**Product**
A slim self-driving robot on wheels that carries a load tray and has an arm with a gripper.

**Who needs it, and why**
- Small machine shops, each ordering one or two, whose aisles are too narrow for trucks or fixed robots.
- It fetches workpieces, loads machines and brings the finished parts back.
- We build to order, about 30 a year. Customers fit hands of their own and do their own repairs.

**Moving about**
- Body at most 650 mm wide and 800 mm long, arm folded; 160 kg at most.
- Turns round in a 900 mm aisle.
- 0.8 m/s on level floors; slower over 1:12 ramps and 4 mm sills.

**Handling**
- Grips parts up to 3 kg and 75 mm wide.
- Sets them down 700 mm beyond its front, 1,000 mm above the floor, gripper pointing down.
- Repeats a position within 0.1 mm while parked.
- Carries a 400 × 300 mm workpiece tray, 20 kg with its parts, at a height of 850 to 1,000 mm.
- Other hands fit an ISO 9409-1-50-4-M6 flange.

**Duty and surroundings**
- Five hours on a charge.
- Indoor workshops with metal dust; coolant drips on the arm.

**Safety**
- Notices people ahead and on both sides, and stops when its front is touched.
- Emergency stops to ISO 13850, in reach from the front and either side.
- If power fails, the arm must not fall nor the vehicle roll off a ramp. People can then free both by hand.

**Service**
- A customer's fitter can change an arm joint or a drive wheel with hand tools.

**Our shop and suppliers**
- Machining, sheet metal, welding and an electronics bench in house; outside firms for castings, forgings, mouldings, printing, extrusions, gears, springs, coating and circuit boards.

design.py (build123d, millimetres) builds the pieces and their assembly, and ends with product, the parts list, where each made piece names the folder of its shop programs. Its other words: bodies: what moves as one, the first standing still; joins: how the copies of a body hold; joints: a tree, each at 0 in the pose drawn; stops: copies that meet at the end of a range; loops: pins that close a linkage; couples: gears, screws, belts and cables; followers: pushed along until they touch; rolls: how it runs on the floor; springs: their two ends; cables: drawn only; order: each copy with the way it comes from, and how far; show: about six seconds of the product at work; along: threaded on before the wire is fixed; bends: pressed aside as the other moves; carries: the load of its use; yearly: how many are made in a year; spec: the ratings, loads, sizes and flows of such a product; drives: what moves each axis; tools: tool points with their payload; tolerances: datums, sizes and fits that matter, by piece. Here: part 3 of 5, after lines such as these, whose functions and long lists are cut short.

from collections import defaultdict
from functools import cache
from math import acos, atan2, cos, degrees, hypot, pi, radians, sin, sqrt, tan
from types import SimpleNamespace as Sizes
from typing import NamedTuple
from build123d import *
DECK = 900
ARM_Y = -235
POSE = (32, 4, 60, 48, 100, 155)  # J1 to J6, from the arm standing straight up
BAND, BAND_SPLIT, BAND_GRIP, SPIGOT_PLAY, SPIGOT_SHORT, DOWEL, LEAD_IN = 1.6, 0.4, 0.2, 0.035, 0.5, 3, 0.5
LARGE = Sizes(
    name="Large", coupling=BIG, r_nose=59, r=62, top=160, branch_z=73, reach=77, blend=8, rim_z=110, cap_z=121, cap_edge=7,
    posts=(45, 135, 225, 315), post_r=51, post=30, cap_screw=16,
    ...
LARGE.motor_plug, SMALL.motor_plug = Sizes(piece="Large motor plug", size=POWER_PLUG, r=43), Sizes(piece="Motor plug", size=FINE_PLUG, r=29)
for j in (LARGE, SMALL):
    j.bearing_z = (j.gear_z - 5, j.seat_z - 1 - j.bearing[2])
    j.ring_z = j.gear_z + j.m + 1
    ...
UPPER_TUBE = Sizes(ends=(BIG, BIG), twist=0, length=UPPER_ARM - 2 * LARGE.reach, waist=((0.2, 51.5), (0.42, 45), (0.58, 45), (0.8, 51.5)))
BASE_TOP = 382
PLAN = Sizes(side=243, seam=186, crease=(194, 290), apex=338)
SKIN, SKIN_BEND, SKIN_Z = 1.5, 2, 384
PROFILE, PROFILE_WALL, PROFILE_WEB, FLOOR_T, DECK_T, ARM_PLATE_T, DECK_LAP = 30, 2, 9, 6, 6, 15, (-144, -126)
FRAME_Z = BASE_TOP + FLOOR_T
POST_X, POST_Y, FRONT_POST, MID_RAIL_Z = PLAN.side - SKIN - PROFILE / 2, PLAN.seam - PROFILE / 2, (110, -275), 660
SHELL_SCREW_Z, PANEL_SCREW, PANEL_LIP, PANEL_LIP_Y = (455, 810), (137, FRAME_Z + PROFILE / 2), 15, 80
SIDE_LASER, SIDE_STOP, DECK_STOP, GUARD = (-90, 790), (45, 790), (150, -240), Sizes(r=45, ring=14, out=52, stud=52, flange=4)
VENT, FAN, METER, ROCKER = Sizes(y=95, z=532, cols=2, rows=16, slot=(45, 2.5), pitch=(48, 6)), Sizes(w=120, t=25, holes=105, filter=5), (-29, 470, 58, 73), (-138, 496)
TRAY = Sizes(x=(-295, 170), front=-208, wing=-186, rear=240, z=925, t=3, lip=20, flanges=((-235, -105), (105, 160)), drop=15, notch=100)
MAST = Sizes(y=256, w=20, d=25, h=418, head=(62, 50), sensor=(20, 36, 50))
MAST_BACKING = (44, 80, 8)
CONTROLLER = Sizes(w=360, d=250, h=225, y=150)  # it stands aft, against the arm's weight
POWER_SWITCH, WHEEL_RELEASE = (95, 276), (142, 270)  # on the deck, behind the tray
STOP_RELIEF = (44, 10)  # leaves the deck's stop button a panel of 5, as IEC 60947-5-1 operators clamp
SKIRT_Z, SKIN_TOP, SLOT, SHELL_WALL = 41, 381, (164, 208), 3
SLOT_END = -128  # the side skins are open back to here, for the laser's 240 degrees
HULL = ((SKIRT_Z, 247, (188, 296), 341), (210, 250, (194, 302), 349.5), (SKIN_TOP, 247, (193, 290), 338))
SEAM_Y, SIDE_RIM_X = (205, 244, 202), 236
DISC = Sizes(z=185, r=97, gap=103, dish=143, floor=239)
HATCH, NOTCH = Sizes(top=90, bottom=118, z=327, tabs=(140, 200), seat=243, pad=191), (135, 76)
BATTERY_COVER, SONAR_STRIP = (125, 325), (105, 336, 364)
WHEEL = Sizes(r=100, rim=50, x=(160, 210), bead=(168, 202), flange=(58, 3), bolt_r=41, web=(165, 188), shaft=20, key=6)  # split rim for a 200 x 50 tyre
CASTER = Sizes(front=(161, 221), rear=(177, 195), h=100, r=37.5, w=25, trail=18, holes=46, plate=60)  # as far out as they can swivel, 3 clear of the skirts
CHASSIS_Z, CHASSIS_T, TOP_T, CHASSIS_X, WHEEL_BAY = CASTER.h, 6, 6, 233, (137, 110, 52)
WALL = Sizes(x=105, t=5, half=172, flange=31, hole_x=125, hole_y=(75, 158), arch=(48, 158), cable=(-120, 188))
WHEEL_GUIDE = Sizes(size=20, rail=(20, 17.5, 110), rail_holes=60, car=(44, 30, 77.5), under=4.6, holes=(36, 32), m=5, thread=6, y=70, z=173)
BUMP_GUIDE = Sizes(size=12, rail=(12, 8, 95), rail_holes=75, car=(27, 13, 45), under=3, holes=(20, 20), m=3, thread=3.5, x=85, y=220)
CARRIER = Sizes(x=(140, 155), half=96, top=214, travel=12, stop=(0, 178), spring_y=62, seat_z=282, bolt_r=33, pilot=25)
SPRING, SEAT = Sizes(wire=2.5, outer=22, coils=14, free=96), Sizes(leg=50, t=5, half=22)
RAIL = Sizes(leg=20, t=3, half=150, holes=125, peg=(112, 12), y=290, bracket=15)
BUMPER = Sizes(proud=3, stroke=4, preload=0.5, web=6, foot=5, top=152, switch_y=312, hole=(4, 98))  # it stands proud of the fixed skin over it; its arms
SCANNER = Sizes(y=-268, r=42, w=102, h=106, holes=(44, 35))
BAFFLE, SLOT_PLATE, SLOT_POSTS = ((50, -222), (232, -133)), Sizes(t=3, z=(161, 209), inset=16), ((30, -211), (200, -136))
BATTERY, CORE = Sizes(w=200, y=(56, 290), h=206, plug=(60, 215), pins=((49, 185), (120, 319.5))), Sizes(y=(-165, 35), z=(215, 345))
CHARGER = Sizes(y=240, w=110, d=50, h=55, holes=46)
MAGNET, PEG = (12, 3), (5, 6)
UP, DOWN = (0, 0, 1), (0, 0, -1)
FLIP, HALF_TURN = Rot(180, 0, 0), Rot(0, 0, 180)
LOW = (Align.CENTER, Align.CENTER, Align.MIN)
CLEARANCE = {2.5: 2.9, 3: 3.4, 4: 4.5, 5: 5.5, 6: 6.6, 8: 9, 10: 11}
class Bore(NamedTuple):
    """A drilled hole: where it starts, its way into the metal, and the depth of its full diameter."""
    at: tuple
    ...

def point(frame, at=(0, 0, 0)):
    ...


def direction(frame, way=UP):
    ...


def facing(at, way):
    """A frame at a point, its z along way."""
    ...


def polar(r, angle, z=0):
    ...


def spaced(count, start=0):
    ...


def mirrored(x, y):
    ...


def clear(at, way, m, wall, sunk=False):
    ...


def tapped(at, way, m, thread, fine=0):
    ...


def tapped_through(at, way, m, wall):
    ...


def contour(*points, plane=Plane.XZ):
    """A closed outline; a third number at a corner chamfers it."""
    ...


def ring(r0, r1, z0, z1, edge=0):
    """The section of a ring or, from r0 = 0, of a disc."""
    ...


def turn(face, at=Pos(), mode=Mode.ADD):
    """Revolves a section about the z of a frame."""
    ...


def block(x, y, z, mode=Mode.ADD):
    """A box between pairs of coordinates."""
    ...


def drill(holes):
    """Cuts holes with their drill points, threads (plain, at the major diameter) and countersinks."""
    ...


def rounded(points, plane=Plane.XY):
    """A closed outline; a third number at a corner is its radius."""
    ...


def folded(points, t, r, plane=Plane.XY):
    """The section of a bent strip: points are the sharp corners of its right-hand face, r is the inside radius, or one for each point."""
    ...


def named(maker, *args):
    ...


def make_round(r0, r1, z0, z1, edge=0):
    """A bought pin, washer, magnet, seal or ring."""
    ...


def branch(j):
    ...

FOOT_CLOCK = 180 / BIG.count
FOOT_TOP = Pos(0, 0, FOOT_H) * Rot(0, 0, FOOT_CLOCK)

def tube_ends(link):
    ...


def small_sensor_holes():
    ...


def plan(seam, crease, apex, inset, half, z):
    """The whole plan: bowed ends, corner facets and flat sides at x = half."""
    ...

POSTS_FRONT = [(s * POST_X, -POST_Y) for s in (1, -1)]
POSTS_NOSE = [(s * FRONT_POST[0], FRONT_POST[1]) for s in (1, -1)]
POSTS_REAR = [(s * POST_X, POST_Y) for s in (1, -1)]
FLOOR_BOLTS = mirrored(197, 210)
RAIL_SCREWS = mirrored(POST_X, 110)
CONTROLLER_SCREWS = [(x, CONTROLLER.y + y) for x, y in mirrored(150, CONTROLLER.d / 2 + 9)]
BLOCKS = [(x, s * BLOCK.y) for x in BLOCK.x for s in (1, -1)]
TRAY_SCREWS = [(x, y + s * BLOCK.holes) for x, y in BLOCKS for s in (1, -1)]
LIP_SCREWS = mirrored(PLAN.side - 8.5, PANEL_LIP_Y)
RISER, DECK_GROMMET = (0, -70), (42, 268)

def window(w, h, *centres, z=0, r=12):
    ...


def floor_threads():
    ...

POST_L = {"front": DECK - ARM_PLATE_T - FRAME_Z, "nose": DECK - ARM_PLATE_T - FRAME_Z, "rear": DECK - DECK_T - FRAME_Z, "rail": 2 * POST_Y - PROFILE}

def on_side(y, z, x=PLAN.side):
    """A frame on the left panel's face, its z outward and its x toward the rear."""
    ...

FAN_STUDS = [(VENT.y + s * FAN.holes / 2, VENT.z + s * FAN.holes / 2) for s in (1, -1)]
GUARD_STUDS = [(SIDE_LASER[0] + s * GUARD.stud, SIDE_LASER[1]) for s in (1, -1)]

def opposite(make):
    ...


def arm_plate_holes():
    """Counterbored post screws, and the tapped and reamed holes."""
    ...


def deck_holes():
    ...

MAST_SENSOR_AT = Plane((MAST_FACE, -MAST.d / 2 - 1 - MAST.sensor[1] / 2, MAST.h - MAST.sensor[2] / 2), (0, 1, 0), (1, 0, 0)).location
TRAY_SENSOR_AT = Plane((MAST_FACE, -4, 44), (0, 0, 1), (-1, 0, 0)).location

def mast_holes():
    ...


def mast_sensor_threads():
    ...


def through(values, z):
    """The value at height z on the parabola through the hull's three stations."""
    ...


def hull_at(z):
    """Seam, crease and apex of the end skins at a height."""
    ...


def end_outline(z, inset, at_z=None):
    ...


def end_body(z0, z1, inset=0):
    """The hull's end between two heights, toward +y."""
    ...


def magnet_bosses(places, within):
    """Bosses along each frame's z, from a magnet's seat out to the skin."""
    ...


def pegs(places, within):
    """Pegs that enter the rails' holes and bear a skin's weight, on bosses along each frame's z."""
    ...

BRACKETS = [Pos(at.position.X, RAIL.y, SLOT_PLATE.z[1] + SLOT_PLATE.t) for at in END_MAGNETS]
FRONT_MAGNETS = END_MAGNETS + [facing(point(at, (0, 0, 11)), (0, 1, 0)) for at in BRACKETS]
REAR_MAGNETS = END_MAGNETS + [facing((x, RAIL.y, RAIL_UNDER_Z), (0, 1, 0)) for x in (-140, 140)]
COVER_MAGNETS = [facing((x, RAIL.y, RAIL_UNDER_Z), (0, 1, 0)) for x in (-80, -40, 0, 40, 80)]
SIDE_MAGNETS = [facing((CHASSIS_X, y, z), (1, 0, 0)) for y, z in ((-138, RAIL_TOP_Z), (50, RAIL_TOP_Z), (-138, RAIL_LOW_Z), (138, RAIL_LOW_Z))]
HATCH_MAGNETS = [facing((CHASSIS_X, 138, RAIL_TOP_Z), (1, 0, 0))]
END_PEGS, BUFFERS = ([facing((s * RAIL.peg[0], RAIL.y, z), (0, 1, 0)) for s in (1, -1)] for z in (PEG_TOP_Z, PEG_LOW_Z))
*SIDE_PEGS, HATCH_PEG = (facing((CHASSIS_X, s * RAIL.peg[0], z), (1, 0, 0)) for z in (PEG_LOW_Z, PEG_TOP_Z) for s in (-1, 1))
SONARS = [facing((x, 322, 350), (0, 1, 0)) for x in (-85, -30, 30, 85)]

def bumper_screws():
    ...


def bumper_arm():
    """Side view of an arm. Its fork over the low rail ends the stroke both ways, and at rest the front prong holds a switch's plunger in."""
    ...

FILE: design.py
@cache
def make_bumper():
    """Bumper with a bevelled ledge under the slot, a small hole in each crease and a notch for the low laser; two arms carry it on linear guides; built facing +y."""
    (half, top), g, b, ahead = NOTCH, BUMP_GUIDE, BUMPER, Pos(0, BUMPER.proud)
    with BuildPart() as shell:
        add(end_body(SKIRT_Z, SLOT[0]))
        chamfer(shell.edges().group_by(Axis.Z)[-1].sort_by(Axis.Y)[1:], 3.5)
        add(end_body(SKIRT_Z - 1, SLOT[0] - SHELL_WALL - 1.5, SHELL_WALL), mode=Mode.SUBTRACT)
        extrude(end_outline(SLOT[0], SLOT_PLATE.inset - 2), 8, DOWN, mode=Mode.SUBTRACT)
        extrude(rounded([(-half, SKIRT_Z - 1), (half, SKIRT_Z - 1), (half - 10, top, 24), (10 - half, top, 24)], Plane.XZ.offset(-280)), 80, (0, 1, 0), mode=Mode.SUBTRACT)
    with BuildPart() as piece:
        for at in BUFFERS:
            turn(ring(0, 10, 20 - b.preload, 70), at)
        for x in (g.x, -g.x):
            extrude(Pos(x, 0) * bumper_arm(), b.web / 2, both=True)
            block((x - 15, x + 15), (g.y + g.car[2] / 2, 360), (b.top - 4, b.top))
            block((x - 15, x + 15), (g.y - g.car[2] / 2, g.y + g.car[2] / 2), (FLOOR_Z + g.car[1], FLOOR_Z + g.car[1] + b.foot))
        add(ahead * (end_body(SKIRT_Z, SLOT[0], 1.5) + Solid.make_box(240, 100, 100, Plane((-120, 160, SLOT[0] - 100)))), mode=Mode.INTERSECT)
        add(ahead * shell.part)
        x, y = hull_at(b.hole[1])[1]
        drill(bumper_screws() + [Bore((s * x, y + b.proud + 2, b.hole[1]), (0, -1, 0), b.hole[0], 8) for s in (1, -1)])
    return piece.part


def rear_shell():
    return end_body(SKIRT_Z, SKIN_TOP) - end_body(SKIRT_Z - 1, SKIN_TOP + 1, SHELL_WALL)


@cache
def make_rear_cover():
    """Arch round the battery cover; the sonar sits in a sunk strip of its top band."""
    half, top = BATTERY_COVER
    with BuildPart() as piece:
        add(rear_shell())
        block((-half, half), (250, 360), (0, top), Mode.SUBTRACT)
        add(magnet_bosses(REAR_MAGNETS, end_body(SKIRT_Z, SKIN_TOP, 1.5)))
        add(pegs(END_PEGS, end_body(SKIRT_Z, SKIN_TOP, 1.5)))
        for at in SONARS:
            add(at * make_round(0, 10.5, 0, 30) & end_body(SKIRT_Z, SKIN_TOP, 1.5))
            turn(ring(0, 8.1, -1, 40), at, Mode.SUBTRACT)
        x, z0, z1 = SONAR_STRIP
        strip = extrude(rounded([(-x, z0, 8), (x, z0, 8), (x, z1, 8), (-x, z1, 8)], Plane.XZ.offset(-300)), 60, (0, 1, 0), mode=Mode.PRIVATE)
        add(strip - end_body(SKIRT_Z, SKIN_TOP, 0.8), mode=Mode.SUBTRACT)
    return piece.part


@cache
def make_battery_cover():
    """Its tab tucks up behind the rear cover, and magnets hold its foot."""
    half, top = BATTERY_COVER
    with BuildPart() as piece:
        add(rear_shell())
        block((1 - half, half - 1), (250, 360), (0, top - 1), Mode.INTERSECT)
        add(magnet_bosses(COVER_MAGNETS, end_body(SKIRT_Z, SKIN_TOP, 1.5)))
        y = through([r[3] for r in HULL], top) - SHELL_WALL
        extrude(contour((y - 5, top - 12), (y + 1.5, top - 12), (y + 1, top - 2), (y - 1.5, top - 2), (y - 1.5, top + 7), (y - 5, top + 7), plane=Plane.YZ), 15, both=True)
    return piece.part

def side_body(inset=0, back=SIDE_RIM_X):
    """The left side's crowned slab between its two curved seams."""
    z0, zm, z1 = (row[0] for row in HULL)
    xs, ys, zs = [row[1] - inset for row in HULL], [y - inset for y in SEAM_Y], (z0 + inset, zm, z1 - inset)
    with BuildPart() as body:
        with BuildSketch(Plane.YZ.offset(back)):
            with BuildLine():
                for s in (1, -1):
                    ThreePointArc(*[(s * y, z) for y, z in zip(ys, zs)])
                for k in (0, 2):
                    Line((-ys[k], zs[k]), (ys[k], zs[k]))
            make_face()
        extrude(amount=30)
        with BuildSketch(Plane.XZ):
            with BuildLine():
                ThreePointArc((xs[0], z0 - 1), (xs[1], zm), (xs[2], z1 + 1))
                Polyline((xs[2], z1 + 1), (back - 1, z1 + 1), (back - 1, z0 - 1), (xs[0], z0 - 1))
            make_face()
        extrude(amount=300, both=True, mode=Mode.INTERSECT)
        if not inset:
            chamfer(body.faces().sort_by(Axis.X)[-1].edges(), 2)
    return body.part


def hatch_outline(grow):
    return rounded([(HATCH.top - grow - 3, SKIN_TOP + 5), (HATCH.bottom - grow, HATCH.z - grow, 14), (260, HATCH.z - grow), (260, SKIN_TOP + 5)], Plane.YZ.offset(CHASSIS_X - PEG[1] - 1))


DISC_AT = on_side(0, DISC.z, 0)


@cache
def make_left_skin():
    """Side skin: a dished ring round the light disc, the laser's slot, and a cut-out for the hatch."""
    d, w = DISC, SHELL_WALL
    with BuildPart() as room:
        add(side_body(w, SIDE_RIM_X - 1))
        turn(contour((0, d.floor - w), (d.gap + w, d.floor - w), (d.gap + w, d.floor + 0.5), (d.dish + 10, 249), (0, 249)), DISC_AT * HALF_TURN, Mode.SUBTRACT)
        block((SIDE_RIM_X, 255), (-260, -d.r), (SLOT[0] - w, SLOT[1] + w), Mode.SUBTRACT)
    with BuildPart() as piece:
        add(side_body())
        add(room.part, mode=Mode.SUBTRACT)
        add(magnet_bosses(SIDE_MAGNETS, side_body(1.5, CHASSIS_X)))
        add(pegs(SIDE_PEGS, side_body(1.5, CHASSIS_X)))
        turn(contour((0, 200), (70, 200), (70, d.floor), (d.gap, d.floor), (d.gap, d.floor + w), (d.dish + 10, 252), (d.dish + 10, 260), (0, 260)), DISC_AT * HALF_TURN, Mode.SUBTRACT)
        block((d.floor, 260), (SLOT_END, -90), SLOT, Mode.SUBTRACT)
        block((200, 260), (-260, SLOT_END), SLOT, Mode.SUBTRACT)
        extrude(hatch_outline(1), 40, (1, 0, 0), mode=Mode.SUBTRACT)
        for y in HATCH.tabs:  # the hatch stands on these, and leans on them
            z, x = HATCH.z + 0.3, HATCH.seat
            extrude(contour((x - 4, z - 11), (x + 4, z - 11), (x + 4, z), (x, z), (x, z + 9), (x - 4, z + 9), plane=Plane.XZ.offset(-y)), 6, both=True)
    return piece.part


@cache
def make_left_hatch():
    with BuildPart() as piece:
        add(side_body())
        add(side_body(SHELL_WALL, SIDE_RIM_X - 1), mode=Mode.SUBTRACT)
        add(magnet_bosses(HATCH_MAGNETS, side_body(1.5, CHASSIS_X)))
        add(pegs([HATCH_PEG], side_body(1.5, CHASSIS_X)))
        for y in HATCH.tabs:
            block((HATCH.seat, HATCH.seat + 4), (y - 6, y + 6), (HATCH.z, HATCH.z + 9))
        block((CHASSIS_X + 1, SIDE_RIM_X + 2), (HATCH.pad - 6, HATCH.pad + 6), (SKIN_TOP - SHELL_WALL, SKIN_TOP))  # bears on the top plate's edge
        extrude(hatch_outline(-0.5), 40, (1, 0, 0), mode=Mode.INTERSECT)
    return piece.part


make_right_skin, make_right_hatch = named(opposite, make_left_skin), named(opposite, make_left_hatch)


@cache
def make_light_disc():
    with BuildPart() as piece:
        turn(rounded([(0, 4), (DISC.r - 12, 4), (DISC.r - 12, 0), (DISC.r, 0), (DISC.r, 7, 3), (0, 7)], Plane.XZ))
        with Locations([Rot(0, 0, a) * Pos(0, 0, 0.5) for a in (0, 60, 120)]):
            Box(2 * DISC.r - 20, 2, 4, align=LOW)  # ribs
    return piece.part


# ================================================================ Base: chassis and running gear
FLOOR_Z = CHASSIS_Z + CHASSIS_T
TOP_Z = BASE_TOP - TOP_T
WALL_SCREWS = [(x, y) for y0 in WALL.hole_y for x, y in mirrored(WALL.hole_x, y0)]
RAIL_HOLE = 12.5
SIDE_RAIL_SCREWS, END_RAIL_SCREWS = mirrored(CHASSIS_X - RAIL_HOLE, RAIL.holes), mirrored(RAIL.holes, RAIL.y - RAIL_HOLE)
SLOT_POST_AT = [(s * x, y) for x, y in SLOT_POSTS for s in (1, -1)]
LOW_LASER_Y, BATTERY_SCREWS = -245, [(s * 40, BATTERY.y[1] + 14) for s in (1, -1)]
CHARGER_SCREWS = [(s * CHARGER.holes, CHARGER.y) for s in (1, -1)]
BUMP_SWITCHES = [Pos(s * BUMP_GUIDE.x, -BUMPER.switch_y, FLOOR_Z) * HALF_TURN for s in (1, -1)]
BUMP_GUIDES = [Pos(s * BUMP_GUIDE.x, -BUMP_GUIDE.y, FLOOR_Z) * Rot(0, 0, 90) for s in (1, -1)]
BUMP_SWITCH_SCREWS = [point(at, (x, -2, 0))[:2] for at in BUMP_SWITCHES for x in (-11, 11)]
BUMP_GUIDE_SCREWS = [point(at, (s * BUMP_GUIDE.rail_holes / 2, 0, 0))[:2] for at in BUMP_GUIDES for s in (1, -1)]


def chassis_floor_holes(front):
    """Both floors are built toward +y."""
    cx, cy = CASTER.front if front else CASTER.rear
    places = [(6, [(s * cx + x, cy + y) for s in (1, -1) for x, y in mirrored(CASTER.holes / 2, CASTER.holes / 2)]), (6, [p for p in WALL_SCREWS if p[1] > 0]), (5, [p for p in SIDE_RAIL_SCREWS + END_RAIL_SCREWS if p[1] > 0])]
    if front:
        places += [(5, [(x, -y) for x, y in SLOT_POST_AT]), (3, [(x, -y) for x, y in BUMP_SWITCH_SCREWS + BUMP_GUIDE_SCREWS])]
    else:
        places += [(6, BATTERY_SCREWS), (5, CHARGER_SCREWS)]
    return [tapped_through((x, y, FLOOR_Z), DOWN, m, CHASSIS_T) for m, points in places for x, y in points]


def chassis_floor(front):
    """Steel: it takes the casters' threads, and its weight stands low against the arm's."""
    x, y, edge = WHEEL_BAY
    with BuildPart() as piece:
        extrude(plan(*hull_at(CHASSIS_Z), 16, CHASSIS_X, CHASSIS_Z), CHASSIS_T, UP)
        extrude(rounded([(-260, -400), (260, -400), (260, y), (x, y, 8), (x, edge), (-x, edge), (-x, y, 8), (-260, y)], Plane.XY.offset(CHASSIS_Z)), CHASSIS_T, UP, mode=Mode.SUBTRACT)
        drill(chassis_floor_holes(front))
        if front:
            drill([clear((s * 22, -LOW_LASER_Y, FLOOR_Z), DOWN, 4, CHASSIS_T) for s in (1, -1)] + [Bore((0, 175, FLOOR_Z), DOWN, 20, CHASSIS_T)])
    return piece.part


make_front_floor, make_rear_floor = named(chassis_floor, True), named(chassis_floor, False)
CORE_SCREWS = [(y, z) for y in (CORE.y[0] + 25, CORE.y[1] - 25) for z in (CORE.z[0] + 25, CORE.z[1] - 25)]
SEAT_SCREWS = [(CARRIER.spring_y + s * 11, CARRIER.seat_z + 32) for s in (1, -1)]
GUIDE_SCREWS = [(y, WHEEL_GUIDE.z + z) for y, z in mirrored(WHEEL_GUIDE.y, WHEEL_GUIDE.rail_holes / 2)]


def wall_holes(side):
    """Holes that are drilled after bending: in both flanges, and for the suspension's guides, stop and spring seat, and the battery's pins."""
    flanges = [h for x, y in WALL_SCREWS if x > 0 for h in (tapped_through((side * x, y, TOP_Z), DOWN, 5, WALL.t), clear((side * x, y, FLOOR_Z), UP, 6, WALL.t))]
    pins = [clear((side * (WALL.x + WALL.t), *p), (-side, 0, 0), 6, WALL.t) for p in (CARRIER.stop, *GUIDE_SCREWS, *BATTERY.pins)]
    return flanges + pins + [tapped_through((side * (WALL.x + WALL.t), y, z), (-side, 0, 0), 5, WALL.t) for y, z in SEAT_SCREWS]


@cache
def make_left_wall():
    """A channel between floors and top plate, with an arch for the motor."""
    w, out = WALL, WALL.x + WALL.flange
    with BuildPart() as piece:
        extrude(folded([(out, TOP_Z), (w.x, TOP_Z), (w.x, FLOOR_Z), (out, FLOOR_Z)], w.t, w.t + 1, Plane.XZ), w.half, both=True)
        extrude(rounded([(-w.arch[0], 0), (w.arch[0], 0), (w.arch[0], w.arch[1], 40), (-w.arch[0], w.arch[1], 40)], Plane.YZ), out + 1, (1, 0, 0), mode=Mode.SUBTRACT)
        drill(wall_holes(1))
        drill([clear((w.x, y, z), (1, 0, 0), 5, w.t) for y, z in CORE_SCREWS] + [Bore((w.x, *w.cable), (1, 0, 0), 24, w.t)])
    return piece.part


make_right_wall = named(opposite, make_left_wall)


def top_plate_holes():
    threads = [tapped_through((x, y, BASE_TOP), DOWN, m, TOP_T) for m, places in ((6, FLOOR_BOLTS), (5, SIDE_RAIL_SCREWS + END_RAIL_SCREWS)) for x, y in places]
    return threads + [clear((x, y, BASE_TOP), DOWN, 5, TOP_T, sunk=True) for x, y in WALL_SCREWS]


@cache
def make_top_plate():
    with BuildPart() as piece:
        extrude(plan(*hull_at(TOP_Z), 5, CHASSIS_X + 1, TOP_Z), TOP_T, UP)
        extrude(window(180, 200, RISER, z=TOP_Z) + window(160, 90, (0, CONTROLLER.y), z=TOP_Z), TOP_T, UP, mode=Mode.SUBTRACT)
        heads = [(x * 1.04, y) for x, y in POSTS_FRONT + POSTS_REAR + RAIL_SCREWS]
        extrude(window(30, 12, *heads, z=TOP_Z, r=5), TOP_T, UP, mode=Mode.SUBTRACT)
        drill(top_plate_holes() + [Bore((x, y, BASE_TOP), DOWN, 12, TOP_T) for x, y in POSTS_NOSE + CONTROLLER_SCREWS])
    return piece.part


def skin_rail_holes():
    foot = [clear((s * RAIL.holes, RAIL_HOLE, RAIL.t), DOWN, 5, RAIL.t) for s in (1, -1)]
    return foot, [clear((s * RAIL.peg[0], RAIL.t, RAIL.peg[1]), (0, -1, 0), 5, RAIL.t) for s in (1, -1)]


def skin_angle(half, holes):
    """Steel angle that the skins' magnets cling to."""
    with BuildPart() as piece:
        extrude(contour((0, 0), (RAIL.leg, 0), (RAIL.leg, RAIL.t), (RAIL.t, RAIL.t), (RAIL.t, RAIL.leg), (0, RAIL.leg), plane=Plane.YZ), half, both=True)
        drill(holes)
    return piece.part


def skin_bracket_holes():
    return [tapped_through((s * 8, RAIL_HOLE, 0), UP, 4, RAIL.t) for s in (1, -1)]


make_skin_rail, make_skin_bracket = named(skin_angle, RAIL.half, sum(skin_rail_holes(), [])), named(skin_angle, RAIL.bracket, skin_bracket_holes())


def guide_section(g, gap=0):
    """A rail's section across its x, with a ball track in each side."""
    w, h = g.rail[0] / 2 + gap, g.rail[1] + gap
    half = [(w, 0), (w, 0.5 * h), (w - 1.5, 0.65 * h), (w, 0.8 * h), (w, h)]
    return contour(*half, *[(-y, z) for y, z in half[::-1]], plane=Plane.YZ)


def rail_holes(g):
    """The large rail is tapped from below; the small one is screwed down from above."""
    return [tapped((x, 0, 0), UP, 6, 10) if g is WHEEL_GUIDE else clear((x, 0, g.rail[1] - 3.5), DOWN, g.m, g.rail[1]) for x in (-g.rail_holes / 2, g.rail_holes / 2)]


def carriage_threads(g):
    return [tapped((x, y, g.car[1]), DOWN, g.m, g.thread) for x, y in mirrored(g.holes[0] / 2, g.holes[1] / 2)]


def make_guide_rail(g):
    with BuildPart() as piece:
        extrude(guide_section(g), g.rail[2] / 2, both=True)
        for h in (h for h in rail_holes(g) if not h.tap):
            turn(ring(0, 3, 0, 4), Pos(h.at), Mode.SUBTRACT)
        drill(rail_holes(g))
    return piece.part


def make_carriage(g):
    w, h, length = g.car
    with BuildPart() as piece:
        block((-length / 2, length / 2), (-w / 2, w / 2), (g.under, h))
        extrude(guide_section(g, 0.04), length, both=True, mode=Mode.SUBTRACT)
        drill(carriage_threads(g))
    return piece.part


CARRIER_T = CARRIER.x[1] - CARRIER.x[0]


def carrier_holes():
    """In the carrier's own frame: x is the robot's y, y its z, and z runs out from the inner face."""
    g = WHEEL_GUIDE
    motor = [clear(polar(CARRIER.bolt_r, a, CARRIER_T), DOWN, 6, CARRIER_T).moved(Pos(0, WHEEL.r)) for a in spaced(4, 45)]
    return motor + [clear((s * g.y + y, g.z + z, CARRIER_T), DOWN, g.m, CARRIER_T) for s in (1, -1) for z, y in mirrored(g.holes[0] / 2, g.holes[1] / 2)]


def carrier_blank(stock=0):
    c = CARRIER
    half = [(38, WHEEL.r - 47, 24), (c.half, WHEEL.r + 35, 20), (c.half, c.top, 8)]
    with BuildPart() as piece:
        with BuildSketch():
            add(rounded(half + [(-y, z, r) for y, z, r in half[::-1]]))
            with Locations(c.stop):
                SlotOverall(2 * c.travel + 10, 10.6, rotation=90, mode=Mode.SUBTRACT)
            with Locations((0, WHEEL.r)):
                Circle(c.pilot - stock, mode=Mode.SUBTRACT)
        extrude(amount=CARRIER_T)
    return piece.part


def spring_thread():
    return [tapped((CARRIER.spring_y, CARRIER.top, CARRIER_T / 2), (0, -1, 0), 8, 13)]


@cache
def make_wheel_carrier():
    """Carries a gearmotor and its wheel on two carriages; the same plate serves both sides."""
    with BuildPart() as piece:
        add(carrier_blank())
        drill(carrier_holes() + spring_thread())
    return piece.part


def stop_pin_section():
    length = CARRIER.x[1] - WALL.x - WALL.t
    return contour((0, 0), (7, 0, LEAD_IN), (7, 28, LEAD_IN), (5, 28), (5, length, LEAD_IN), (0, length))


def stop_pin_thread():
    return [tapped((0, 0, 0), UP, 6, 14)]


@cache
def make_stop_pin():
    """Ends a wheel's travel; others stand before the battery and over it."""
    with BuildPart() as piece:
        turn(stop_pin_section())
        drill(stop_pin_thread())
    return piece.part


def spring_seat_holes():
    bolts = [clear((SEAT.t, y - CARRIER.spring_y, z - CARRIER.seat_z), (-1, 0, 0), 5, SEAT.t) for y, z in SEAT_SCREWS]
    return bolts, [tapped_through((sum(CARRIER.x) / 2 - WALL.x - WALL.t, 0, 0), UP, 8, SEAT.t)]


@cache
def make_spring_seat():
    with BuildPart() as piece:
        extrude(contour((0, 0), (SEAT.leg, 0), (SEAT.leg, SEAT.t), (SEAT.t, SEAT.t), (SEAT.t, SEAT.leg), (0, SEAT.leg)), SEAT.half, both=True)
        drill(sum(spring_seat_holes(), []))
    return piece.part


SPRING_Z = (CARRIER.top + 2, CARRIER.seat_z - 2)


@cache
def make_wheel_spring():
    with BuildPart() as piece:
        turn(ring(SPRING.outer / 2 - SPRING.wire, SPRING.outer / 2, 0, SPRING_Z[1] - SPRING_Z[0]))
    return piece.part


def hub_section():
    (b0, b1), (w0, w1), r, bore, flange_r = WHEEL.bead, WHEEL.web, WHEEL.rim, WHEEL.shaft / 2 + 0.01, WHEEL.flange[0]
    return contour((bore, w0, LEAD_IN), (flange_r, w0, LEAD_IN), (flange_r, b0, 1), (r, b0), (r, b1, 1), (r - 17, b1, 1), (r - 17, w1), (bore, w1, LEAD_IN))


def hub_threads():
    return [tapped(polar(WHEEL.bolt_r, a, WHEEL.bead[1]), DOWN, 5, 11) for a in spaced(6)]


@cache
def make_wheel_hub():
    """Seat and inner flange for the tyre's beads; keyway for a 6 x 6 key to DIN 6885."""
    with BuildPart() as piece:
        turn(hub_section())
        block((0, WHEEL.shaft / 2 + 2.8), (-WHEEL.key / 2, WHEEL.key / 2), WHEEL.web, Mode.SUBTRACT)
        drill(hub_threads())
    return piece.part


@cache
def make_wheel_rim():
    """The outer flange; its screws squeeze the tyre's beads against the hub's."""
    with BuildPart() as piece:
        with BuildSketch(Plane.XY.offset(WHEEL.bead[1])):
            Circle(WHEEL.flange[0])
            Circle(WHEEL.rim - 17, mode=Mode.SUBTRACT)
            with Locations([h.at[:2] for h in hub_threads()]):
                Circle(CLEARANCE[5] / 2, mode=Mode.SUBTRACT)
        extrude(amount=WHEEL.flange[1])
    return piece.part


@cache
def make_tyre():
    """Drawn free: its beads are 2% under their seat, and 0.5 into each flange."""
    (x0, x1), (b0, b1), lip = WHEEL.x, (WHEEL.bead[0] - 0.5, WHEEL.bead[1] + 0.5), WHEEL.flange[0] + 1
    with BuildPart() as piece:
        turn(rounded([(0.98 * WHEEL.rim, b0), (lip, b0), (lip + 9, x0, 10), (WHEEL.r, x0, 9), (WHEEL.r, x1, 9), (lip + 9, x1, 10), (lip, b1), (0.98 * WHEEL.rim, b1)], Plane.XZ))
    return piece.part


def wheel_motor_threads():
    return [tapped(polar(CARRIER.bolt_r, a, CARRIER.x[0]), DOWN, 6, 14) for a in spaced(4, 45)]


@cache
def make_wheel_motor():
    """Encoder and brake, motor, gearbox and its pilot."""
    x, r = CARRIER.x[0], 12.55
    with BuildPart() as piece:
        turn(contour((0, 12), (32, 12, 2), (32, 42), (38, 42, 1), (38, 96), (41, 96, 1), (41, x, 1), (CARRIER.pilot - 0.02, x), (CARRIER.pilot - 0.02, x + 12, LEAD_IN), (r, x + 12), (r, x - 30), (0, x - 30)))
        drill(wheel_motor_threads())
    return piece.part


@cache
def make_wheel_shaft():
    end = WHEEL.web[1] - 0.5
    with BuildPart() as piece:
        turn(contour((0, CARRIER.x[0] - 30), (12.5, CARRIER.x[0] - 30), (12.5, WHEEL.web[0]), (WHEEL.shaft / 2, WHEEL.web[0]), (WHEEL.shaft / 2, end, LEAD_IN), (0, end)))
        block((WHEEL.shaft / 2 - 3.5, WHEEL.shaft / 2 + 2.5), (-WHEEL.key / 2 + 0.02, WHEEL.key / 2 - 0.02), (WHEEL.web[0] + 1, end - 1))
        drill([tapped((0, 0, end), DOWN, 8, 18)])
    return piece.part


@cache
def make_caster_plate():
    with BuildPart() as piece:
        with BuildSketch(Plane.XY.offset(CASTER.h - 3)):
            RectangleRounded(CASTER.plate, CASTER.plate, 6)
            with GridLocations(CASTER.holes, CASTER.holes, 2, 2):
                Circle(CLEARANCE[6] / 2, mode=Mode.SUBTRACT)
        extrude(amount=3)
        turn(contour((0, CASTER.h - 15), (10, CASTER.h - 15), (10, CASTER.h - 13.1), (6, CASTER.h - 13.1), (6, CASTER.h - 9), (22, CASTER.h - 9), (22, CASTER.h - 3), (0, CASTER.h - 3)))
    return piece.part


@cache
def make_caster_fork():
    c, z = CASTER, CASTER.h - 9.05
    with BuildPart() as piece:
        turn(ring(6.05, 23, z - 4, z))
        for s in (1, -1):
            extrude(rounded([(-14, z - 3), (16, z - 3), (c.trail + 12, c.r - 9, 7), (c.trail - 8, c.r - 9, 7)], Plane.YZ.offset(s * (c.w / 2 + 0.5))), 3, (s, 0, 0))
        turn(ring(0, 4, -c.w / 2 - 1, c.w / 2 + 1), on_side(c.trail, c.r, 0))
    return piece.part


@cache
def make_caster_wheel():
    c = CASTER
    with BuildPart() as piece:
        turn(rounded([(4.05, -c.w / 2 - 0.3), (10, -c.w / 2 - 0.3), (12, -8), (26, -8), (28, -c.w / 2), (c.r, -c.w / 2, 6), (c.r, c.w / 2, 6), (28, c.w / 2), (26, 8), (12, 8), (10, c.w / 2 + 0.3), (4.05, c.w / 2 + 0.3)], Plane.XZ))
    return piece.part


def baffle_tabs():
    """A frame at the middle of each of the baffle's three faces, in its middle plane."""
    (x0, y0), (x1, y1) = BAFFLE
    angle = degrees(atan2(y1 - y0, x1 - x0))
    return [Pos(0, y0) * Pos(0, SLOT_PLATE.t / 2)] + [Pos(s * (x0 + x1) / 2, (y0 + y1) / 2) * Rot(0, 0, s * angle) * Pos(0, SLOT_PLATE.t / 2) for s in (1, -1)]


@cache
def make_baffle():
    """The black back wall of the slot; it leaves the laser 240 degrees."""
    t, (z0, z1) = SLOT_PLATE.t, SLOT_PLATE.z
    points = [(-x, y) for x, y in BAFFLE[::-1]] + list(BAFFLE)
    with BuildPart() as piece:
        extrude(folded(points, t, t, Plane.XY.offset(z0 + t + 0.1)), z1 - z0 - t - 0.2, UP)
        for at in baffle_tabs():
            with Locations(at * Pos(0, 0, z0 + 0.5)):
                Box(20, t, z1 - z0 + t - 1, align=LOW)
    return piece.part


SCANNER_SCREWS = [(x, SCANNER.y + y) for x, y in mirrored(*SCANNER.holes)]
BRACKET_AT = [HALF_TURN * at * HALF_TURN for at in BRACKETS]


def slot_plate(roof):
    (x0, y0), (_, y1) = BAFFLE
    t = SLOT_PLATE.t
    with BuildPart() as piece:
        extrude(plan(*hull_at(sum(SLOT) / 2), SLOT_PLATE.inset + 1, CHASSIS_X + 1, 0), t, UP)
        extrude(rounded([(-260, y1 + 34), (-x0, y0 + 20), (x0, y0 + 20), (260, y1 + 34), (260, 400), (-260, 400)]), t, UP, mode=Mode.SUBTRACT)
        with Locations(baffle_tabs()):
            Box(20.4, t + 0.4, t, align=LOW, mode=Mode.SUBTRACT)
        drill([clear((x, y, t), DOWN, 5, t) for x, y in SLOT_POST_AT + SCANNER_SCREWS * roof] + [Bore((0, SCANNER.y, t), DOWN, 2 * SCANNER.r + 2, t)])
        if roof:
            drill([clear((*point(at, h.at)[:2], t), DOWN, 4, t) for at in BRACKET_AT for h in skin_bracket_holes()])
    return piece.part


make_slot_floor, make_slot_roof = named(slot_plate, False), named(slot_plate, True)


def scanner_threads():
    return [tapped((x, y, SLOT_PLATE.z[1] + SLOT_PLATE.t), UP, 5, 9) for x, y in SCANNER_SCREWS]


@cache
def make_scanner():
    """Safety laser, hung head down into the slot."""
    s, z = SCANNER, SLOT_PLATE.z[1] + SLOT_PLATE.t
    with BuildPart() as piece:
        with BuildSketch(Plane.XY.offset(z)):
            with Locations((0, s.y)):
                RectangleRounded(s.w, s.w, 6)
        extrude(amount=s.h)
        turn(contour((0, SLOT_PLATE.z[0]), (s.r - 3, SLOT_PLATE.z[0], 1), (s.r - 3, SLOT[0] + 4), (s.r - 8, SLOT[0] + 6), (s.r, SLOT[1]), (s.r, z), (0, z)), Pos(0, s.y))
        drill(scanner_threads())
    return piece.part


def low_laser_threads():
    return [tapped((s * 22, LOW_LASER_Y, CHASSIS_Z), DOWN, 4, 9) for s in (1, -1)]


@cache
def make_low_laser():
    with BuildPart() as piece:
        block((-30, 30), (LOW_LASER_Y - 30, LOW_LASER_Y + 30), (CHASSIS_Z - 26, CHASSIS_Z))
        turn(contour((0, CHASSIS_Z - 54), (21, CHASSIS_Z - 54, 2), (28, CHASSIS_Z - 26), (0, CHASSIS_Z - 26)), Pos(0, LOW_LASER_Y))
        drill(low_laser_threads())
    return piece.part


@cache
def make_bump_switch():
    with BuildPart() as piece:
        Box(28, 16, 10, align=LOW)
        block((-3.05, 3.05), (-8, 3), (2.95, 8.05), Mode.SUBTRACT)
        drill([clear((x, -2, 10), DOWN, 3, 10) for x in (-11, 11)])
    return piece.part


@cache
def make_bump_plunger():
    """Drawn pressed in, as the bumper holds it at rest."""
    with BuildPart() as piece:
        block((-3, 3), (-12, 2), (3, 8))
    return piece.part


@cache
def make_buffer():
    with BuildPart() as piece:
        turn(contour((0, -12), (2.5, -12), (2.5, 0), (7.5, 0), (7.5, 20), (0, 20)))
    return piece.part


BATTERY_SOCKET = Pos(BATTERY.plug[0], BATTERY.y[1], BATTERY.plug[1])


@cache
def make_battery_plug():
    """Right behind the battery's cover; pulled, it leaves the whole robot dead."""
    with BuildPart() as piece:
        block((-20, 20), (-13, 32), (-12, 12))
        for s in (1, -1):
            block((s * 17, s * 20), (8, 26), (-12, 12), Mode.SUBTRACT)
    return piece.part


@cache
def make_battery():
    b = BATTERY
    with BuildPart() as piece:
        block((-b.w / 2, b.w / 2), b.y, (FLOOR_Z, FLOOR_Z + b.h))
        fillet(piece.edges().filter_by(Axis.Y), 8)
        block((-55, 55), (b.y[1], b.y[1] + 24), (FLOOR_Z, FLOOR_Z + 4))
        block((-50, 50), (b.y[1] - 25, b.y[1]), (FLOOR_Z + 160, FLOOR_Z + 190), Mode.SUBTRACT)
        with Locations(BATTERY_SOCKET):
            Box(40, 26, 24, mode=Mode.SUBTRACT)
        drill([clear((x, y, FLOOR_Z + 4), DOWN, 6, 4) for x, y in BATTERY_SCREWS])
    return piece.part


def charger_holes():
    return [clear((x, y, CHASSIS_Z - 5), UP, 5, 5) for x, y in CHARGER_SCREWS]


@cache
def make_charge_contacts():
    """Two pads that face the floor and meet the dock's sprung tongues; they are dead until it is docked."""
    c, z = CHARGER, CHASSIS_Z - CHARGER.h
    with BuildPart() as piece:
        block((-c.w / 2, c.w / 2), (c.y - c.d / 2, c.y + c.d / 2), (CHASSIS_Z - 5, CHASSIS_Z))
        block((8 - c.holes, c.holes - 8), (c.y - c.d / 2, c.y + c.d / 2), (z + 2, CHASSIS_Z))
        for s in (1, -1):
            block((s * 8, s * 32), (c.y - c.d / 2 + 4, c.y + c.d / 2 - 4), (z, z + 2))
        drill(charger_holes())
    return piece.part


def core_threads():
    return [tapped((s * WALL.x, y, z), (-s, 0, 0), 5, 10) for s in (1, -1) for y, z in CORE_SCREWS]


@cache
def make_base_controller():
    with BuildPart() as piece:
        block((-WALL.x, WALL.x), CORE.y, CORE.z)
        for k in range(-4, 5):
            block((20 * k - 6, 20 * k + 6), (CORE.y[0], CORE.y[1] - 60), (CORE.z[1] - 10, CORE.z[1]), Mode.SUBTRACT)
        block((-80, 80), (CORE.y[1] - 45, CORE.y[1] - 15), (CORE.z[1], CORE.z[1] + 6))
        drill(core_threads())
    return piece.part


# ================================================================ Where each copy goes, and in what order
AT, BODIES = defaultdict(list), defaultdict(list, base=[])
JOINS, JOINTS, COUPLES, DRIVES, LOOPS, STOPS, SPRINGS, BENDS, FOLLOWERS, CABLES = ([] for _ in range(10))


def fit(piece, body, *places):
    """Places copies of a piece on a body, and gives their names."""
    names = [f"{piece}-{len(AT[piece]) + k + 1}" for k in range(len(places))]
    AT[piece] += places
    BODIES[body] += names
    return names


def put(names, way=None, travel=60, frame=Pos(), **words):
    return {"put": names, **({"from": list(direction(frame, way)), "travel": travel} if way else {}), **words}


def led(names, *moves, frame=Pos()):
    """A step whose way out is several straight moves."""
    return put(names, path=[list(direction(frame, move)) for move in moves])


def group(name, steps, way, travel=0, frame=Pos()):
    """Steps built aside, and put in along one way or a list of moves."""
    return [{"group": name, "steps": steps}, led(["@" + name], *way, frame=frame) if isinstance(way, list) else put(["@" + name], way, travel, frame)]


def screws(piece, body, holes, frame=Pos(), lift=0, travel=45):
    """A screw in each hole, its head lifted off the hole's mouth by what it holds; one step for each direction."""
    steps = {}
    for h in (h.moved(frame) for h in holes):
        out = tuple(round(-v, 8) + 0.0 for v in h.way)
        steps.setdefault(out, []).extend(fit(piece, body, facing(h.at, out) * Pos(0, 0, lift)))
    return [put(names, out, travel) for out, names in steps.items()]


def join(how, first, second):
    JOINS.extend([a, b, how] for a in first for b in second)


def hinge(name, on, moves, frame, way=UP, **words):
    JOINTS.append({"name": name, "type": "hinge", "on": on, "moves": moves, "at": list(point(frame)), "axis": list(direction(frame, way)), **words})


def slide(name, on, moves, at, way, stroke, stop):
    """A slide whose stroke ends, both ways, between the two copies of stop."""
    JOINTS.append({"name": name, "type": "slide", "on": on, "moves": moves, "at": list(at), "axis": list(way), "range": list(stroke)})
    STOPS.extend({"joint": name, "at": end, "between": stop} for end in stroke)


def cable(d, *runs, finish="black rubber"):
    """A cable through runs of (body, frame, points); it heads from each point's neighbour to the next."""
    spots = [(body, Vector(point(frame, p))) for body, frame, points in runs for p in points]
    legs = [(b[1] - a[1]).normalized() for a, b in zip(spots, spots[1:])]
    ways = [(a + b).normalized() for a, b in zip(legs[:1] + legs, legs + legs[-1:])]
    CABLES.append({"d": d, "finish": finish, "through": [[body, [round(v, 2) for v in p], [round(v, 3) for v in w]] for (body, p), w in zip(spots, ways)]})


def magnets(skin, places, frame, rails):
    """Magnets glued into a skin's bosses, each clinging to its rail."""
    names = fit("Magnet", "base", *[frame * at for at in places])
    join("glue", names, skin)
    for name, rail in zip(names, rails):
        join("magnet", [name], rail)
    return put(names, DOWN, 15, frame * places[0])


# ---------------------------------------------------------------- Base
def running_gear(side, s):
    """One drive wheel on its sprung slide; s is +1 on the left."""
    carrier, wheel, c, g = f"{side} carrier", f"{side} wheel", CARRIER, WHEEL_GUIDE
    out = lambda y, z, x=0: Plane((s * x, y, z), (0, s, 0), (s, 0, 0)).location
    axle, face, middle = out(0, WHEEL.r), WALL.x + WALL.t, s * sum(c.x) / 2
    plate = on_side(0, 0, c.x[0] if s > 0 else -c.x[1])
    steps, pins = [], []
    for at in [out(*c.stop, face)] + [out(*p, WALL.x) * FLIP for p in BATTERY.pins]:
        pins += fit("Stop pin", "base", at)
        steps += [put(pins[-1:], UP, 30, at)] + screws("Button screw M6x16", "base", stop_pin_thread(), at, WALL.t)
    guides = [out(y, g.z, face) * Rot(0, 0, 90) for y in (g.y, -g.y)]
    for at in guides:
        steps += [put(fit("Wheel guide rail", "base", at) + fit("Wheel carriage", carrier, at), UP, 60, at)] + screws("Button screw M6x12", "base", rail_holes(g), at, WALL.t, 15)
    slider, motor = fit("Wheel carrier", carrier, plate), fit("Wheel gearmotor", carrier, axle) + fit("Wheel gearmotor shaft", wheel, axle)
    built = [put(slider), put(motor, (-s, 0, 0))] + screws("Cap screw M6x25", carrier, wheel_motor_threads(), axle, CARRIER_T)
    built += [put(fit("Wide washer", carrier, Pos(middle, c.spring_y, c.top)), UP)] + screws("Cap screw M8x12", carrier, spring_thread(), plate, 2)
    steps += group(carrier, built, (s, 0, 0), 200) + screws("Button screw M5x20", carrier, [h.moved(at) for at in guides for h in carriage_threads(g)], lift=CARRIER_T)
    spring = fit("Wheel spring", "base", Pos(middle, c.spring_y, SPRING_Z[0]))
    seat_at = Pos(s * face, c.spring_y, c.seat_z) * Rot(0, 0, 90 - 90 * s)
    seat = [put(fit("Spring seat", "base", seat_at)), put(fit("Wide washer", "base", seat_at * Pos(spring_seat_holes()[1][0].at) * FLIP), DOWN)]
    steps += [put(spring, UP)] + group(f"{side} seat", seat + screws("Cap screw M8x12", "base", spring_seat_holes()[1], seat_at, 2), [(0, 0, 20), (s * 160, 0, 0)])
    steps += screws("Button screw M5x10", "base", spring_seat_holes()[0], seat_at)
    rim = [put(fit("Wheel hub", wheel, axle)), put(fit("Tyre", wheel, axle), (s, 0, 0)), put(fit("Wheel rim", wheel, axle), (s, 0, 0))]
    steps += group(wheel, rim + screws("Cap screw M5x12", wheel, hub_threads(), axle, WHEEL.flange[1]), (s, 0, 0), 100)
    steps += [put(fit("Wide washer", wheel, axle * Pos(0, 0, WHEEL.web[1])), (s, 0, 0))] + screws("Cap screw M8x16", wheel, [tapped((0, 0, WHEEL.web[1]), DOWN, 8, 18)], axle, 2)
    slide(f"{side} suspension", "base", carrier, point(guides[0], (0, 0, g.rail[1] / 2)), UP, (-c.travel, c.travel), slider + pins[:1])
    hinge(wheel, carrier, wheel, Pos(s * sum(WHEEL.x) / 2, 0, WHEEL.r), (1, 0, 0))
    SPRINGS.append({"copy": spring[0], "from": [carrier, [middle, c.spring_y, SPRING_Z[0]]], "to": ["base", [middle, c.spring_y, SPRING_Z[1]]]})
    DRIVES.append({"joint": wheel, "by": motor, "rated": 18, "peak": 36, "speed": round(degrees(950 / WHEEL.r)), "brake": True})
    cable(6, (carrier, Pos(), [(s * 22, -22, WHEEL.r + 22), (s * 22, -42, WHEEL.r + 36)]), ("base", Pos(), [(s * 22, -85, 160), (s * 22, -80, CORE.z[0])]))
    return steps


def casters():
    steps = []
    for k, (x, y) in enumerate([(s * x, way * y) for s in (1, -1) for way, (x, y) in ((1, CASTER.rear), (-1, CASTER.front))], 1):
        at, axle = Pos(x, y), on_side(y + CASTER.trail, CASTER.r, x)
        steps += [put(fit("Caster plate", "base", at) + fit("Caster fork", f"caster {k}", at) + fit("Caster wheel", f"caster wheel {k}", axle), DOWN)]
        steps += screws("Button screw M6x10", "base", [clear((dx, dy, CASTER.h - 3), UP, 6, 3) for dx, dy in mirrored(CASTER.holes / 2, CASTER.holes / 2)], at, travel=12)
        hinge(f"caster {k}", "base", f"caster {k}", at * Pos(0, 0, CASTER.h - 10))
        hinge(f"caster wheel {k}", f"caster {k}", f"caster wheel {k}", axle)
    return steps


def bumper(rail):
    """The buffers hold the bumper out with 17 N; 45 N, at any height, slide it 0.8 and let both switches open."""
    shell, steps = fit("Bumper", "bumper", HALF_TURN), []
    for k, at in enumerate(BUMP_SWITCHES, 1):
        name = f"bump switch {k}"
        plunger = fit("Bump plunger", name, at)
        steps += [put(fit("Bump switch", "base", at) + plunger, UP)]
        JOINTS.append({"name": name, "type": "slide", "on": "base", "moves": name, "at": list(point(at, (0, 0, 5.5))), "axis": [0, 1, 0], "range": [-0.5, BUMPER.stroke + 0.5]})
        FOLLOWERS.append({"joint": name, "between": plunger + shell, "toward": 1})
    steps += screws("Cap screw M3x16", "base", [clear((x, y, FLOOR_Z + 10), DOWN, 3, 10) for x, y in BUMP_SWITCH_SCREWS])
    for at in BUMP_GUIDES:
        steps += [put(fit("Bumper guide rail", "base", at) + fit("Bumper carriage", "bumper", at), UP)] + screws("Cap screw M3x10", "base", rail_holes(BUMP_GUIDE), at)
    buffers = fit("Buffer", "base", *[HALF_TURN * at for at in BUFFERS])
    steps += [put(buffers, (0, -1, 0), 20), put(fit("Nut M5", "base", *[HALF_TURN * at * FLIP * Pos(0, 0, RAIL.t) for at in BUFFERS]), (0, 1, 0), 15)]
    slide("bumper", "base", "bumper", point(BUMP_GUIDES[0], (0, 0, BUMP_GUIDE.rail[1] / 2)), (0, 1, 0), (0, BUMPER.stroke), shell + rail)
    BENDS.extend([buffer, *shell] for buffer in buffers)
    return steps + [led(shell, (0, 0, 22), (0, -200, 0))] + screws("Cap screw M3x8", "bumper", bumper_screws(), HALF_TURN)

def skin_rail(turned, reach, z, hanging):
    """A rail whose outer face looks along +y turned about z; it stands on a plate or hangs under one."""
    at = Rot(0, 0, turned) * Pos(0, reach, z) * (FLIP if hanging else HALF_TURN)
    rail = fit("Skin rail", "base", at)
    return rail, [put(rail, (0, -1, 0), 30, at) if hanging else put(rail, UP, 30, at)] + screws("Button screw M5x8", "base", skin_rail_holes()[0], at, travel=15)


def base():
    floors = fit("Front floor", "base", HALF_TURN) + fit("Rear floor", "base", Pos())
    steps = [put(floors[:1]), put(fit("Left wall", "base", Pos()) + fit("Right wall", "base", Pos()), UP), put(floors[1:], DOWN)]
    steps += screws("Button screw M6x12", "base", [clear((x, y, FLOOR_Z + WALL.t), DOWN, 6, WALL.t) for x, y in WALL_SCREWS], travel=15) + casters()
    steps += [put(fit("Low laser", "base", Pos()), DOWN)] + screws("Cap screw M4x12", "base", [h._replace(at=(*h.at[:2], FLOOR_Z)) for h in low_laser_threads()])
    steps += [put(fit("Charge contacts", "base", Pos()), DOWN)] + screws("Button screw M5x10", "base", charger_holes())
    steps += running_gear("left", 1) + running_gear("right", -1)
    rails, top = {}, [put(fit("Top plate", "base", Pos()))]
    for name, turned, reach in (("left", -90, CHASSIS_X), ("right", 90, CHASSIS_X), ("front", 180, RAIL.y), ("rear", 0, RAIL.y)):
        rails[name, "low"], more = skin_rail(turned, reach, CHASSIS_Z if name == "rear" else FLOOR_Z, name == "rear")
        steps += more
        rails[name, "top"], more = skin_rail(turned, reach, TOP_Z, True)
        top += more
    steps += bumper(rails["front", "low"])
    z0, z1 = SLOT_PLATE.z
    steps += [put(fit("Standoff M5x55", "base", *[Pos(x, y, FLOOR_Z) for x, y in SLOT_POST_AT]), UP), led(fit("Slot floor", "base", Pos(0, 0, z0)), (0, 0, 10), (0, -260, 0))]
    steps += [put(fit("Standoff M5x45", "base", *[Pos(x, y, z0 + SLOT_PLATE.t) for x, y in SLOT_POST_AT]), UP), put(fit("Baffle", "base", Pos()), UP)]
    roof = [put(fit("Slot roof", "base", Pos(0, 0, z1))), put(fit("Safety laser", "base", Pos()), UP)] + screws("Button screw M5x10", "base", scanner_threads(), lift=SLOT_PLATE.t)
    brackets = fit("Skin bracket", "base", *BRACKET_AT)
    roof += [put(brackets, UP)] + screws("Button screw M4x8", "base", [h.moved(at) for at in BRACKET_AT for h in skin_bracket_holes()], lift=SLOT_PLATE.t)
    steps += group("slot roof", roof, [(0, 0, 10), (0, -260, 0)]) + screws("Button screw M5x10", "base", [clear((x, y, z1 + SLOT_PLATE.t), DOWN, 5, 3) for x, y in SLOT_POST_AT], travel=12)
    steps += [put(fit("Base controller", "base", Pos()), UP, 200)] + screws("Cap screw M5x12", "base", core_threads(), lift=WALL.t)
    steps += [put(fit("Battery", "base", Pos()) + fit("Battery plug", "base", BATTERY_SOCKET), (0, 1, 0), 300)] + screws("Button screw M6x10", "base", [clear((x, y, FLOOR_Z + 4), DOWN, 6, 4) for x, y in BATTERY_SCREWS])
    steps += group("top plate", top, UP, 80) + screws("Sunk screw M5x12", "base", top_plate_holes()[-len(WALL_SCREWS):])
    front, rear, cover = fit("Front skin", "base", HALF_TURN), fit("Rear cover", "base", Pos()), fit("Battery cover", "base", Pos())
    steps += group("front skin", [put(front), magnets(front, FRONT_MAGNETS, HALF_TURN, [rails["front", "top"]] * 2 + [[name] for name in brackets])], (0, -1, 0), 200)
    sonars = fit("Sonar", "base", *SONARS)
    join("glue", sonars, rear)
    steps += group("rear cover", [put(rear), put(sonars, (0, -1, 0)), magnets(rear, REAR_MAGNETS, Pos(), [rails["rear", "top"]] * 2 + [rails["rear", "low"]] * 2)], (0, 1, 0), 200)
    steps += group("battery cover", [put(cover), magnets(cover, COVER_MAGNETS, Pos(), [rails["rear", "low"]] * len(COVER_MAGNETS))], [(0, 0, -9), (0, 100, 0)])
    for side, s in (("left", 1), ("right", -1)):
        flipped = lambda places: [facing((s * at.position.X, at.position.Y, at.position.Z), (s, 0, 0)) for at in places]
        skin, hatch = fit(f"{side.title()} skin", "base", Pos()), fit(f"{side.title()} hatch", "base", Pos())
        at = facing((s * DISC.floor, 0, DISC.z), (s, 0, 0))
        light, disc = fit("Disc light", "base", at), fit("Light disc", "base", at * Pos(0, 0, 4))
        join("glue", light, skin + disc)
        held = magnets(skin, flipped(SIDE_MAGNETS), Pos(), [rails[side, "top"]] * 2 + [rails[side, "low"]] * 2)
        steps += group(f"{side} skin", [put(skin), held, put(light, (s, 0, 0)), put(disc, (s, 0, 0))], (s, 0, 0), 60)
        steps += group(f"{side} hatch", [put(hatch), magnets(hatch, flipped(HATCH_MAGNETS), Pos(), [rails[side, "top"]])], (s, 0, 0), 60)
    return steps


# ---------------------------------------------------------------- Cabinet
RAIL_UNITS = {  # width, depth, height, grams and what it is
    "Breakers": (54, 85, 68, 360, "DC circuit breakers 60 V, 40 A and twice 6 A"),
    "Contactor": (45, 78, 95, 480, "DC contactor 24 V coil, 40 A, mirror contact"),
    "Safety controller": (45, 100, 110, 320, "safety controller 24 V 4 W, eight two-channel inputs, four safe outputs, two of them delayed"),
    "Converter": (40, 110, 100, 480, "DC converter 18 to 36 V in, 24 V 5 A regulated out"),
    "Network switch": (30, 100, 75, 250, "Ethernet switch 24 V 3 W, five ports"),
    "Terminals": (52, 66, 52, 190, "terminal blocks 16 mm2, 76 A"),
    "Fuses": (26, 72, 62, 80, "fuse terminals with four 1 A sand-filled fuses 5 x 20, breaking 1500 A at 32 V DC"),
    "Release battery": (68, 100, 107, 900, "rail battery module 24 V 0.8 Ah with its charger and a 2 A fuse")}
RAIL_ROW = ("Terminals", "Fuses", "Breakers", "Contactor", "Contactor", "Safety controller", "Converter", "Release battery", "Network switch")
TERMINALS, FUSES, BREAKERS, FIRST_CONTACTOR, SECOND_CONTACTOR, SAFETY, CONVERTER, RESERVE, NETWORK = range(len(RAIL_ROW))
RAIL_X = [sum(RAIL_UNITS[n][0] + 2 for n in RAIL_ROW[:k]) + RAIL_UNITS[name][0] / 2 - 210 for k, name in enumerate(RAIL_ROW)]
DIN_Z = MID_RAIL_Z + PROFILE / 2


def stop_button(at, wall, pieces=("Stop switch", "Stop button")):
    """A stop button, or another 22 mm switch, and its nut."""
    switch = [name for piece in pieces for name in fit(piece, "base", at)]
    return [put(switch, UP, 60, at), put(fit("Stop nut", "base", at * Pos(0, 0, -wall - 5)), DOWN, 40, at)]


def side_panel(side, s):
    face = lambda y, z, out=0: Plane((s * (PLAN.side + out), y, z), (0, 1, 0), (s, 0, 0)).location
    panel, inward = fit(f"{side} panel", "base", Pos()), (-s, 0, 0)
    studs = fit("Stud M4x35", "base", *[face(*p) * FLIP for p in FAN_STUDS]) + fit("Stud M4x15", "base", *[face(*p) * FLIP for p in GUARD_STUDS])
    meter, rocker = fit("Panel meter", "base", face(*METER[:2])), fit("Rocker switch", "base", face(*ROCKER))
    join("press", studs, panel)
    join("snap", meter + rocker, panel)
    steps = [put(panel), put(studs, (s, 0, 0)), put(meter + rocker, (s, 0, 0))]
    steps += [put(fit("Fan filter", "base", face(VENT.y, VENT.z, -SKIN) * FLIP), inward)]
    steps += [put(fit("Fan", "base", face(VENT.y, VENT.z, -SKIN - FAN.filter) * FLIP) + fit("Laser guard", "base", face(*SIDE_LASER)), inward), put(fit("Side laser", "base", face(*SIDE_LASER)), inward, 90)]
    steps += [put(fit("Nut M4", "base", *[face(*p, -SKIN - deep) * FLIP for places, deep in ((FAN_STUDS, FAN.filter + FAN.t), (GUARD_STUDS, GUARD.flange + 3)) for p in places]), inward)]
    steps += [put(fit("Stop ring", "base", face(*SIDE_STOP)), (s, 0, 0))] + stop_button(face(*SIDE_STOP, 3), SKIN + 3)
    steps = group(f"{side} panel", steps, (s, 0, 0), 80)
    steps += screws("Button screw M4x8", "base", [clear((s * PLAN.side, k * PANEL_SCREW[0], PANEL_SCREW[1]), inward, 4, SKIN) for k in (1, -1)])
    return steps + screws("Button screw M3x8", "base", [clear((x, y, DECK + SKIN), DOWN, 3, SKIN) for x, y in LIP_SCREWS if x * s > 0])


def cabinet():
    upright = lambda places: [Pos(x, y, FRAME_Z) for x, y in places]
    rail = lambda s, z, roll: Plane((s * POST_X, s * POST_L["rail"] / 2, z), (s, 0, 0), (0, -s, 0)).location * Rot(0, 0, roll)
    posts = fit("Front post", "base", *upright(POSTS_FRONT)) + fit("Nose post", "base", *upright(POSTS_NOSE)) + fit("Rear post", "base", *upright(POSTS_REAR))
    frame = [put(fit("Cabinet floor", "base", Pos())), put(posts, UP)]
    frame += screws("Cap screw M6x20", "base", [clear((x, y, BASE_TOP), UP, 6, FLOOR_T) for x, y in POSTS_FRONT + POSTS_NOSE + POSTS_REAR])
    for s in (1, -1):
        frame += [put(fit("Frame rail", "base", Plane((s * POST_X, -s * POST_L["rail"] / 2, FRAME_Z + PROFILE / 2), (s, 0, 0), (0, s, 0)).location, rail(s, MID_RAIL_Z, 0)), (s, 0, 0))]
    frame += screws("Cap screw M5x12", "base", [clear((x, y, BASE_TOP), UP, 5, FLOOR_T) for x, y in RAIL_SCREWS])
    frame += screws("Button screw M6x45", "base", [clear((x, y, MID_RAIL_Z), (0, -y / PLAN.seam, 0), 6, PROFILE) for x, y in mirrored(POST_X, PLAN.seam)], travel=60)
    steps = group("frame", frame, UP, 60) + screws("Cap screw M6x12", "base", [clear((x, y, FRAME_Z), DOWN, 6, FLOOR_T) for x, y in FLOOR_BOLTS])
    steps += [put(fit("Arm controller", "base", Pos()), UP, 520)] + screws("Button screw M5x8", "base", floor_threads(), lift=2)
    din_y = RAIL_SCREWS[0][1]
    din = fit("DIN rail", "base", Pos(0, -din_y, DIN_Z))
    units = [fit(name, "base", Pos(x, -din_y, DIN_Z)) for name, x in zip(RAIL_ROW, RAIL_X)]
    join("snap", sum(units, []), din)
    steps += group("rail gear", [put(din), put(sum(units, []), UP, 20)], UP, 260)
    steps += screws("Button screw M5x8", "base", [clear((s * POST_X, -din_y, DIN_Z + 1), DOWN, 5, 1) for s in (1, -1)])
    steps += group("arm plate", [put(fit("Arm plate", "base", Pos()))] + stop_button(Pos(*DECK_STOP, DECK), ARM_PLATE_T - STOP_RELIEF[1]), UP, 80)
    steps += screws("Cap screw M6x20", "base", arm_plate_holes()[0])
    for name, at in (("front", HALF_TURN), ("rear", Pos())):
        places = [(s * POST_X, z) for s in (1, -1) for z in SHELL_SCREW_Z]
        shell, nuts = fit("Shell", "base", at), fit("Clinch nut", "base", *[at * facing((x, PLAN.seam + SKIN, z), (0, 1, 0)) for x, z in places])
        join("press", nuts, shell)
        steps += group(f"{name} shell", [put(shell), put(nuts, (0, 1, 0), 5, at)], (0, 1, 0), 200, at)
        for s in (1, -1):
            heads = [at * facing((x, PLAN.seam - PROFILE, z), (0, -1, 0)) for x, z in places if x * s > 0]
            steps += [led(fit("Cap screw M4x35", "base", *heads), (0, -40, 0), (s * 60, 0, 0), frame=at)]
    mast_at = Pos(0, MAST.y, DECK)
    mast = [put(fit("Mast", "base", mast_at)), put(fit("Mast plate", "base", mast_at) + fit("Small sensor", "base", mast_at * TRAY_SENSOR_AT), (-1, 0, 0))]
    mast += [put(fit("Mast sensor", "base", mast_at * MAST_SENSOR_AT), (1, 0, 0))] + screws("Cap screw M3x16", "base", small_sensor_holes(), mast_at * TRAY_SENSOR_AT)
    mast += screws("Button screw M3x8", "base", mast_holes()[1] + [h.moved(MAST_SENSOR_AT) for h in mast_sensor_threads()], mast_at, 2)
    deck, grommet = fit("Deck", "base", Pos()), fit("Grommet", "base", Pos(*DECK_GROMMET, DECK))
    join("snap", grommet, deck)
    under = DECK_T + MAST_BACKING[2]
    mast = group("mast", mast, UP, 30) + [put(fit("Mast backing", "base", mast_at * Pos(0, 0, -under)), DOWN)] + screws("Cap screw M5x25", "base", mast_holes()[0], mast_at, under)
    switches = stop_button(Pos(*POWER_SWITCH, DECK), DECK_T, ("Power switch", "Power knob")) + stop_button(Pos(*WHEEL_RELEASE, DECK), DECK_T, ("Release switch", "Release button"))
    steps += group("deck", [put(deck), put(grommet, UP)] + switches + mast, UP, 60)
    steps += screws("Sunk screw M6x20", "base", deck_holes()[:2]) + screws("Sunk screw M5x12", "base", deck_holes()[2:6])
    steps += side_panel("Left", 1) + side_panel("Right", -1)
    steps += [put(fit("Tray block", "base", *[Pos(x, y, DECK) for x, y in BLOCKS]), UP), put(fit("Tray", "base", Pos()), UP)]
    return steps + screws("Button screw M5x35", "base", [clear((x, y, TRAY.z + TRAY.t), DOWN, 5, TRAY.t) for x, y in TRAY_SCREWS])


# ---------------------------------------------------------------- Arm
FOOT = Pos(0, ARM_Y, DECK)
LINKS = ("base", "shoulder", "upper arm", "forearm", "wrist 1", "wrist 2", "tool")
J1_OUT = FOOT * FOOT_TOP
J1 = J1_OUT * Rot(0, 0, POSE[0] - FOOT_CLOCK)
J2_OUT = J1 * branch(LARGE)
J2 = J2_OUT * Rot(0, 0, 90 - POSE[1])
UPPER = J2 * branch(LARGE)
J3 = UPPER * tube_ends(UPPER_TUBE)[1] * branch(LARGE).inverse()
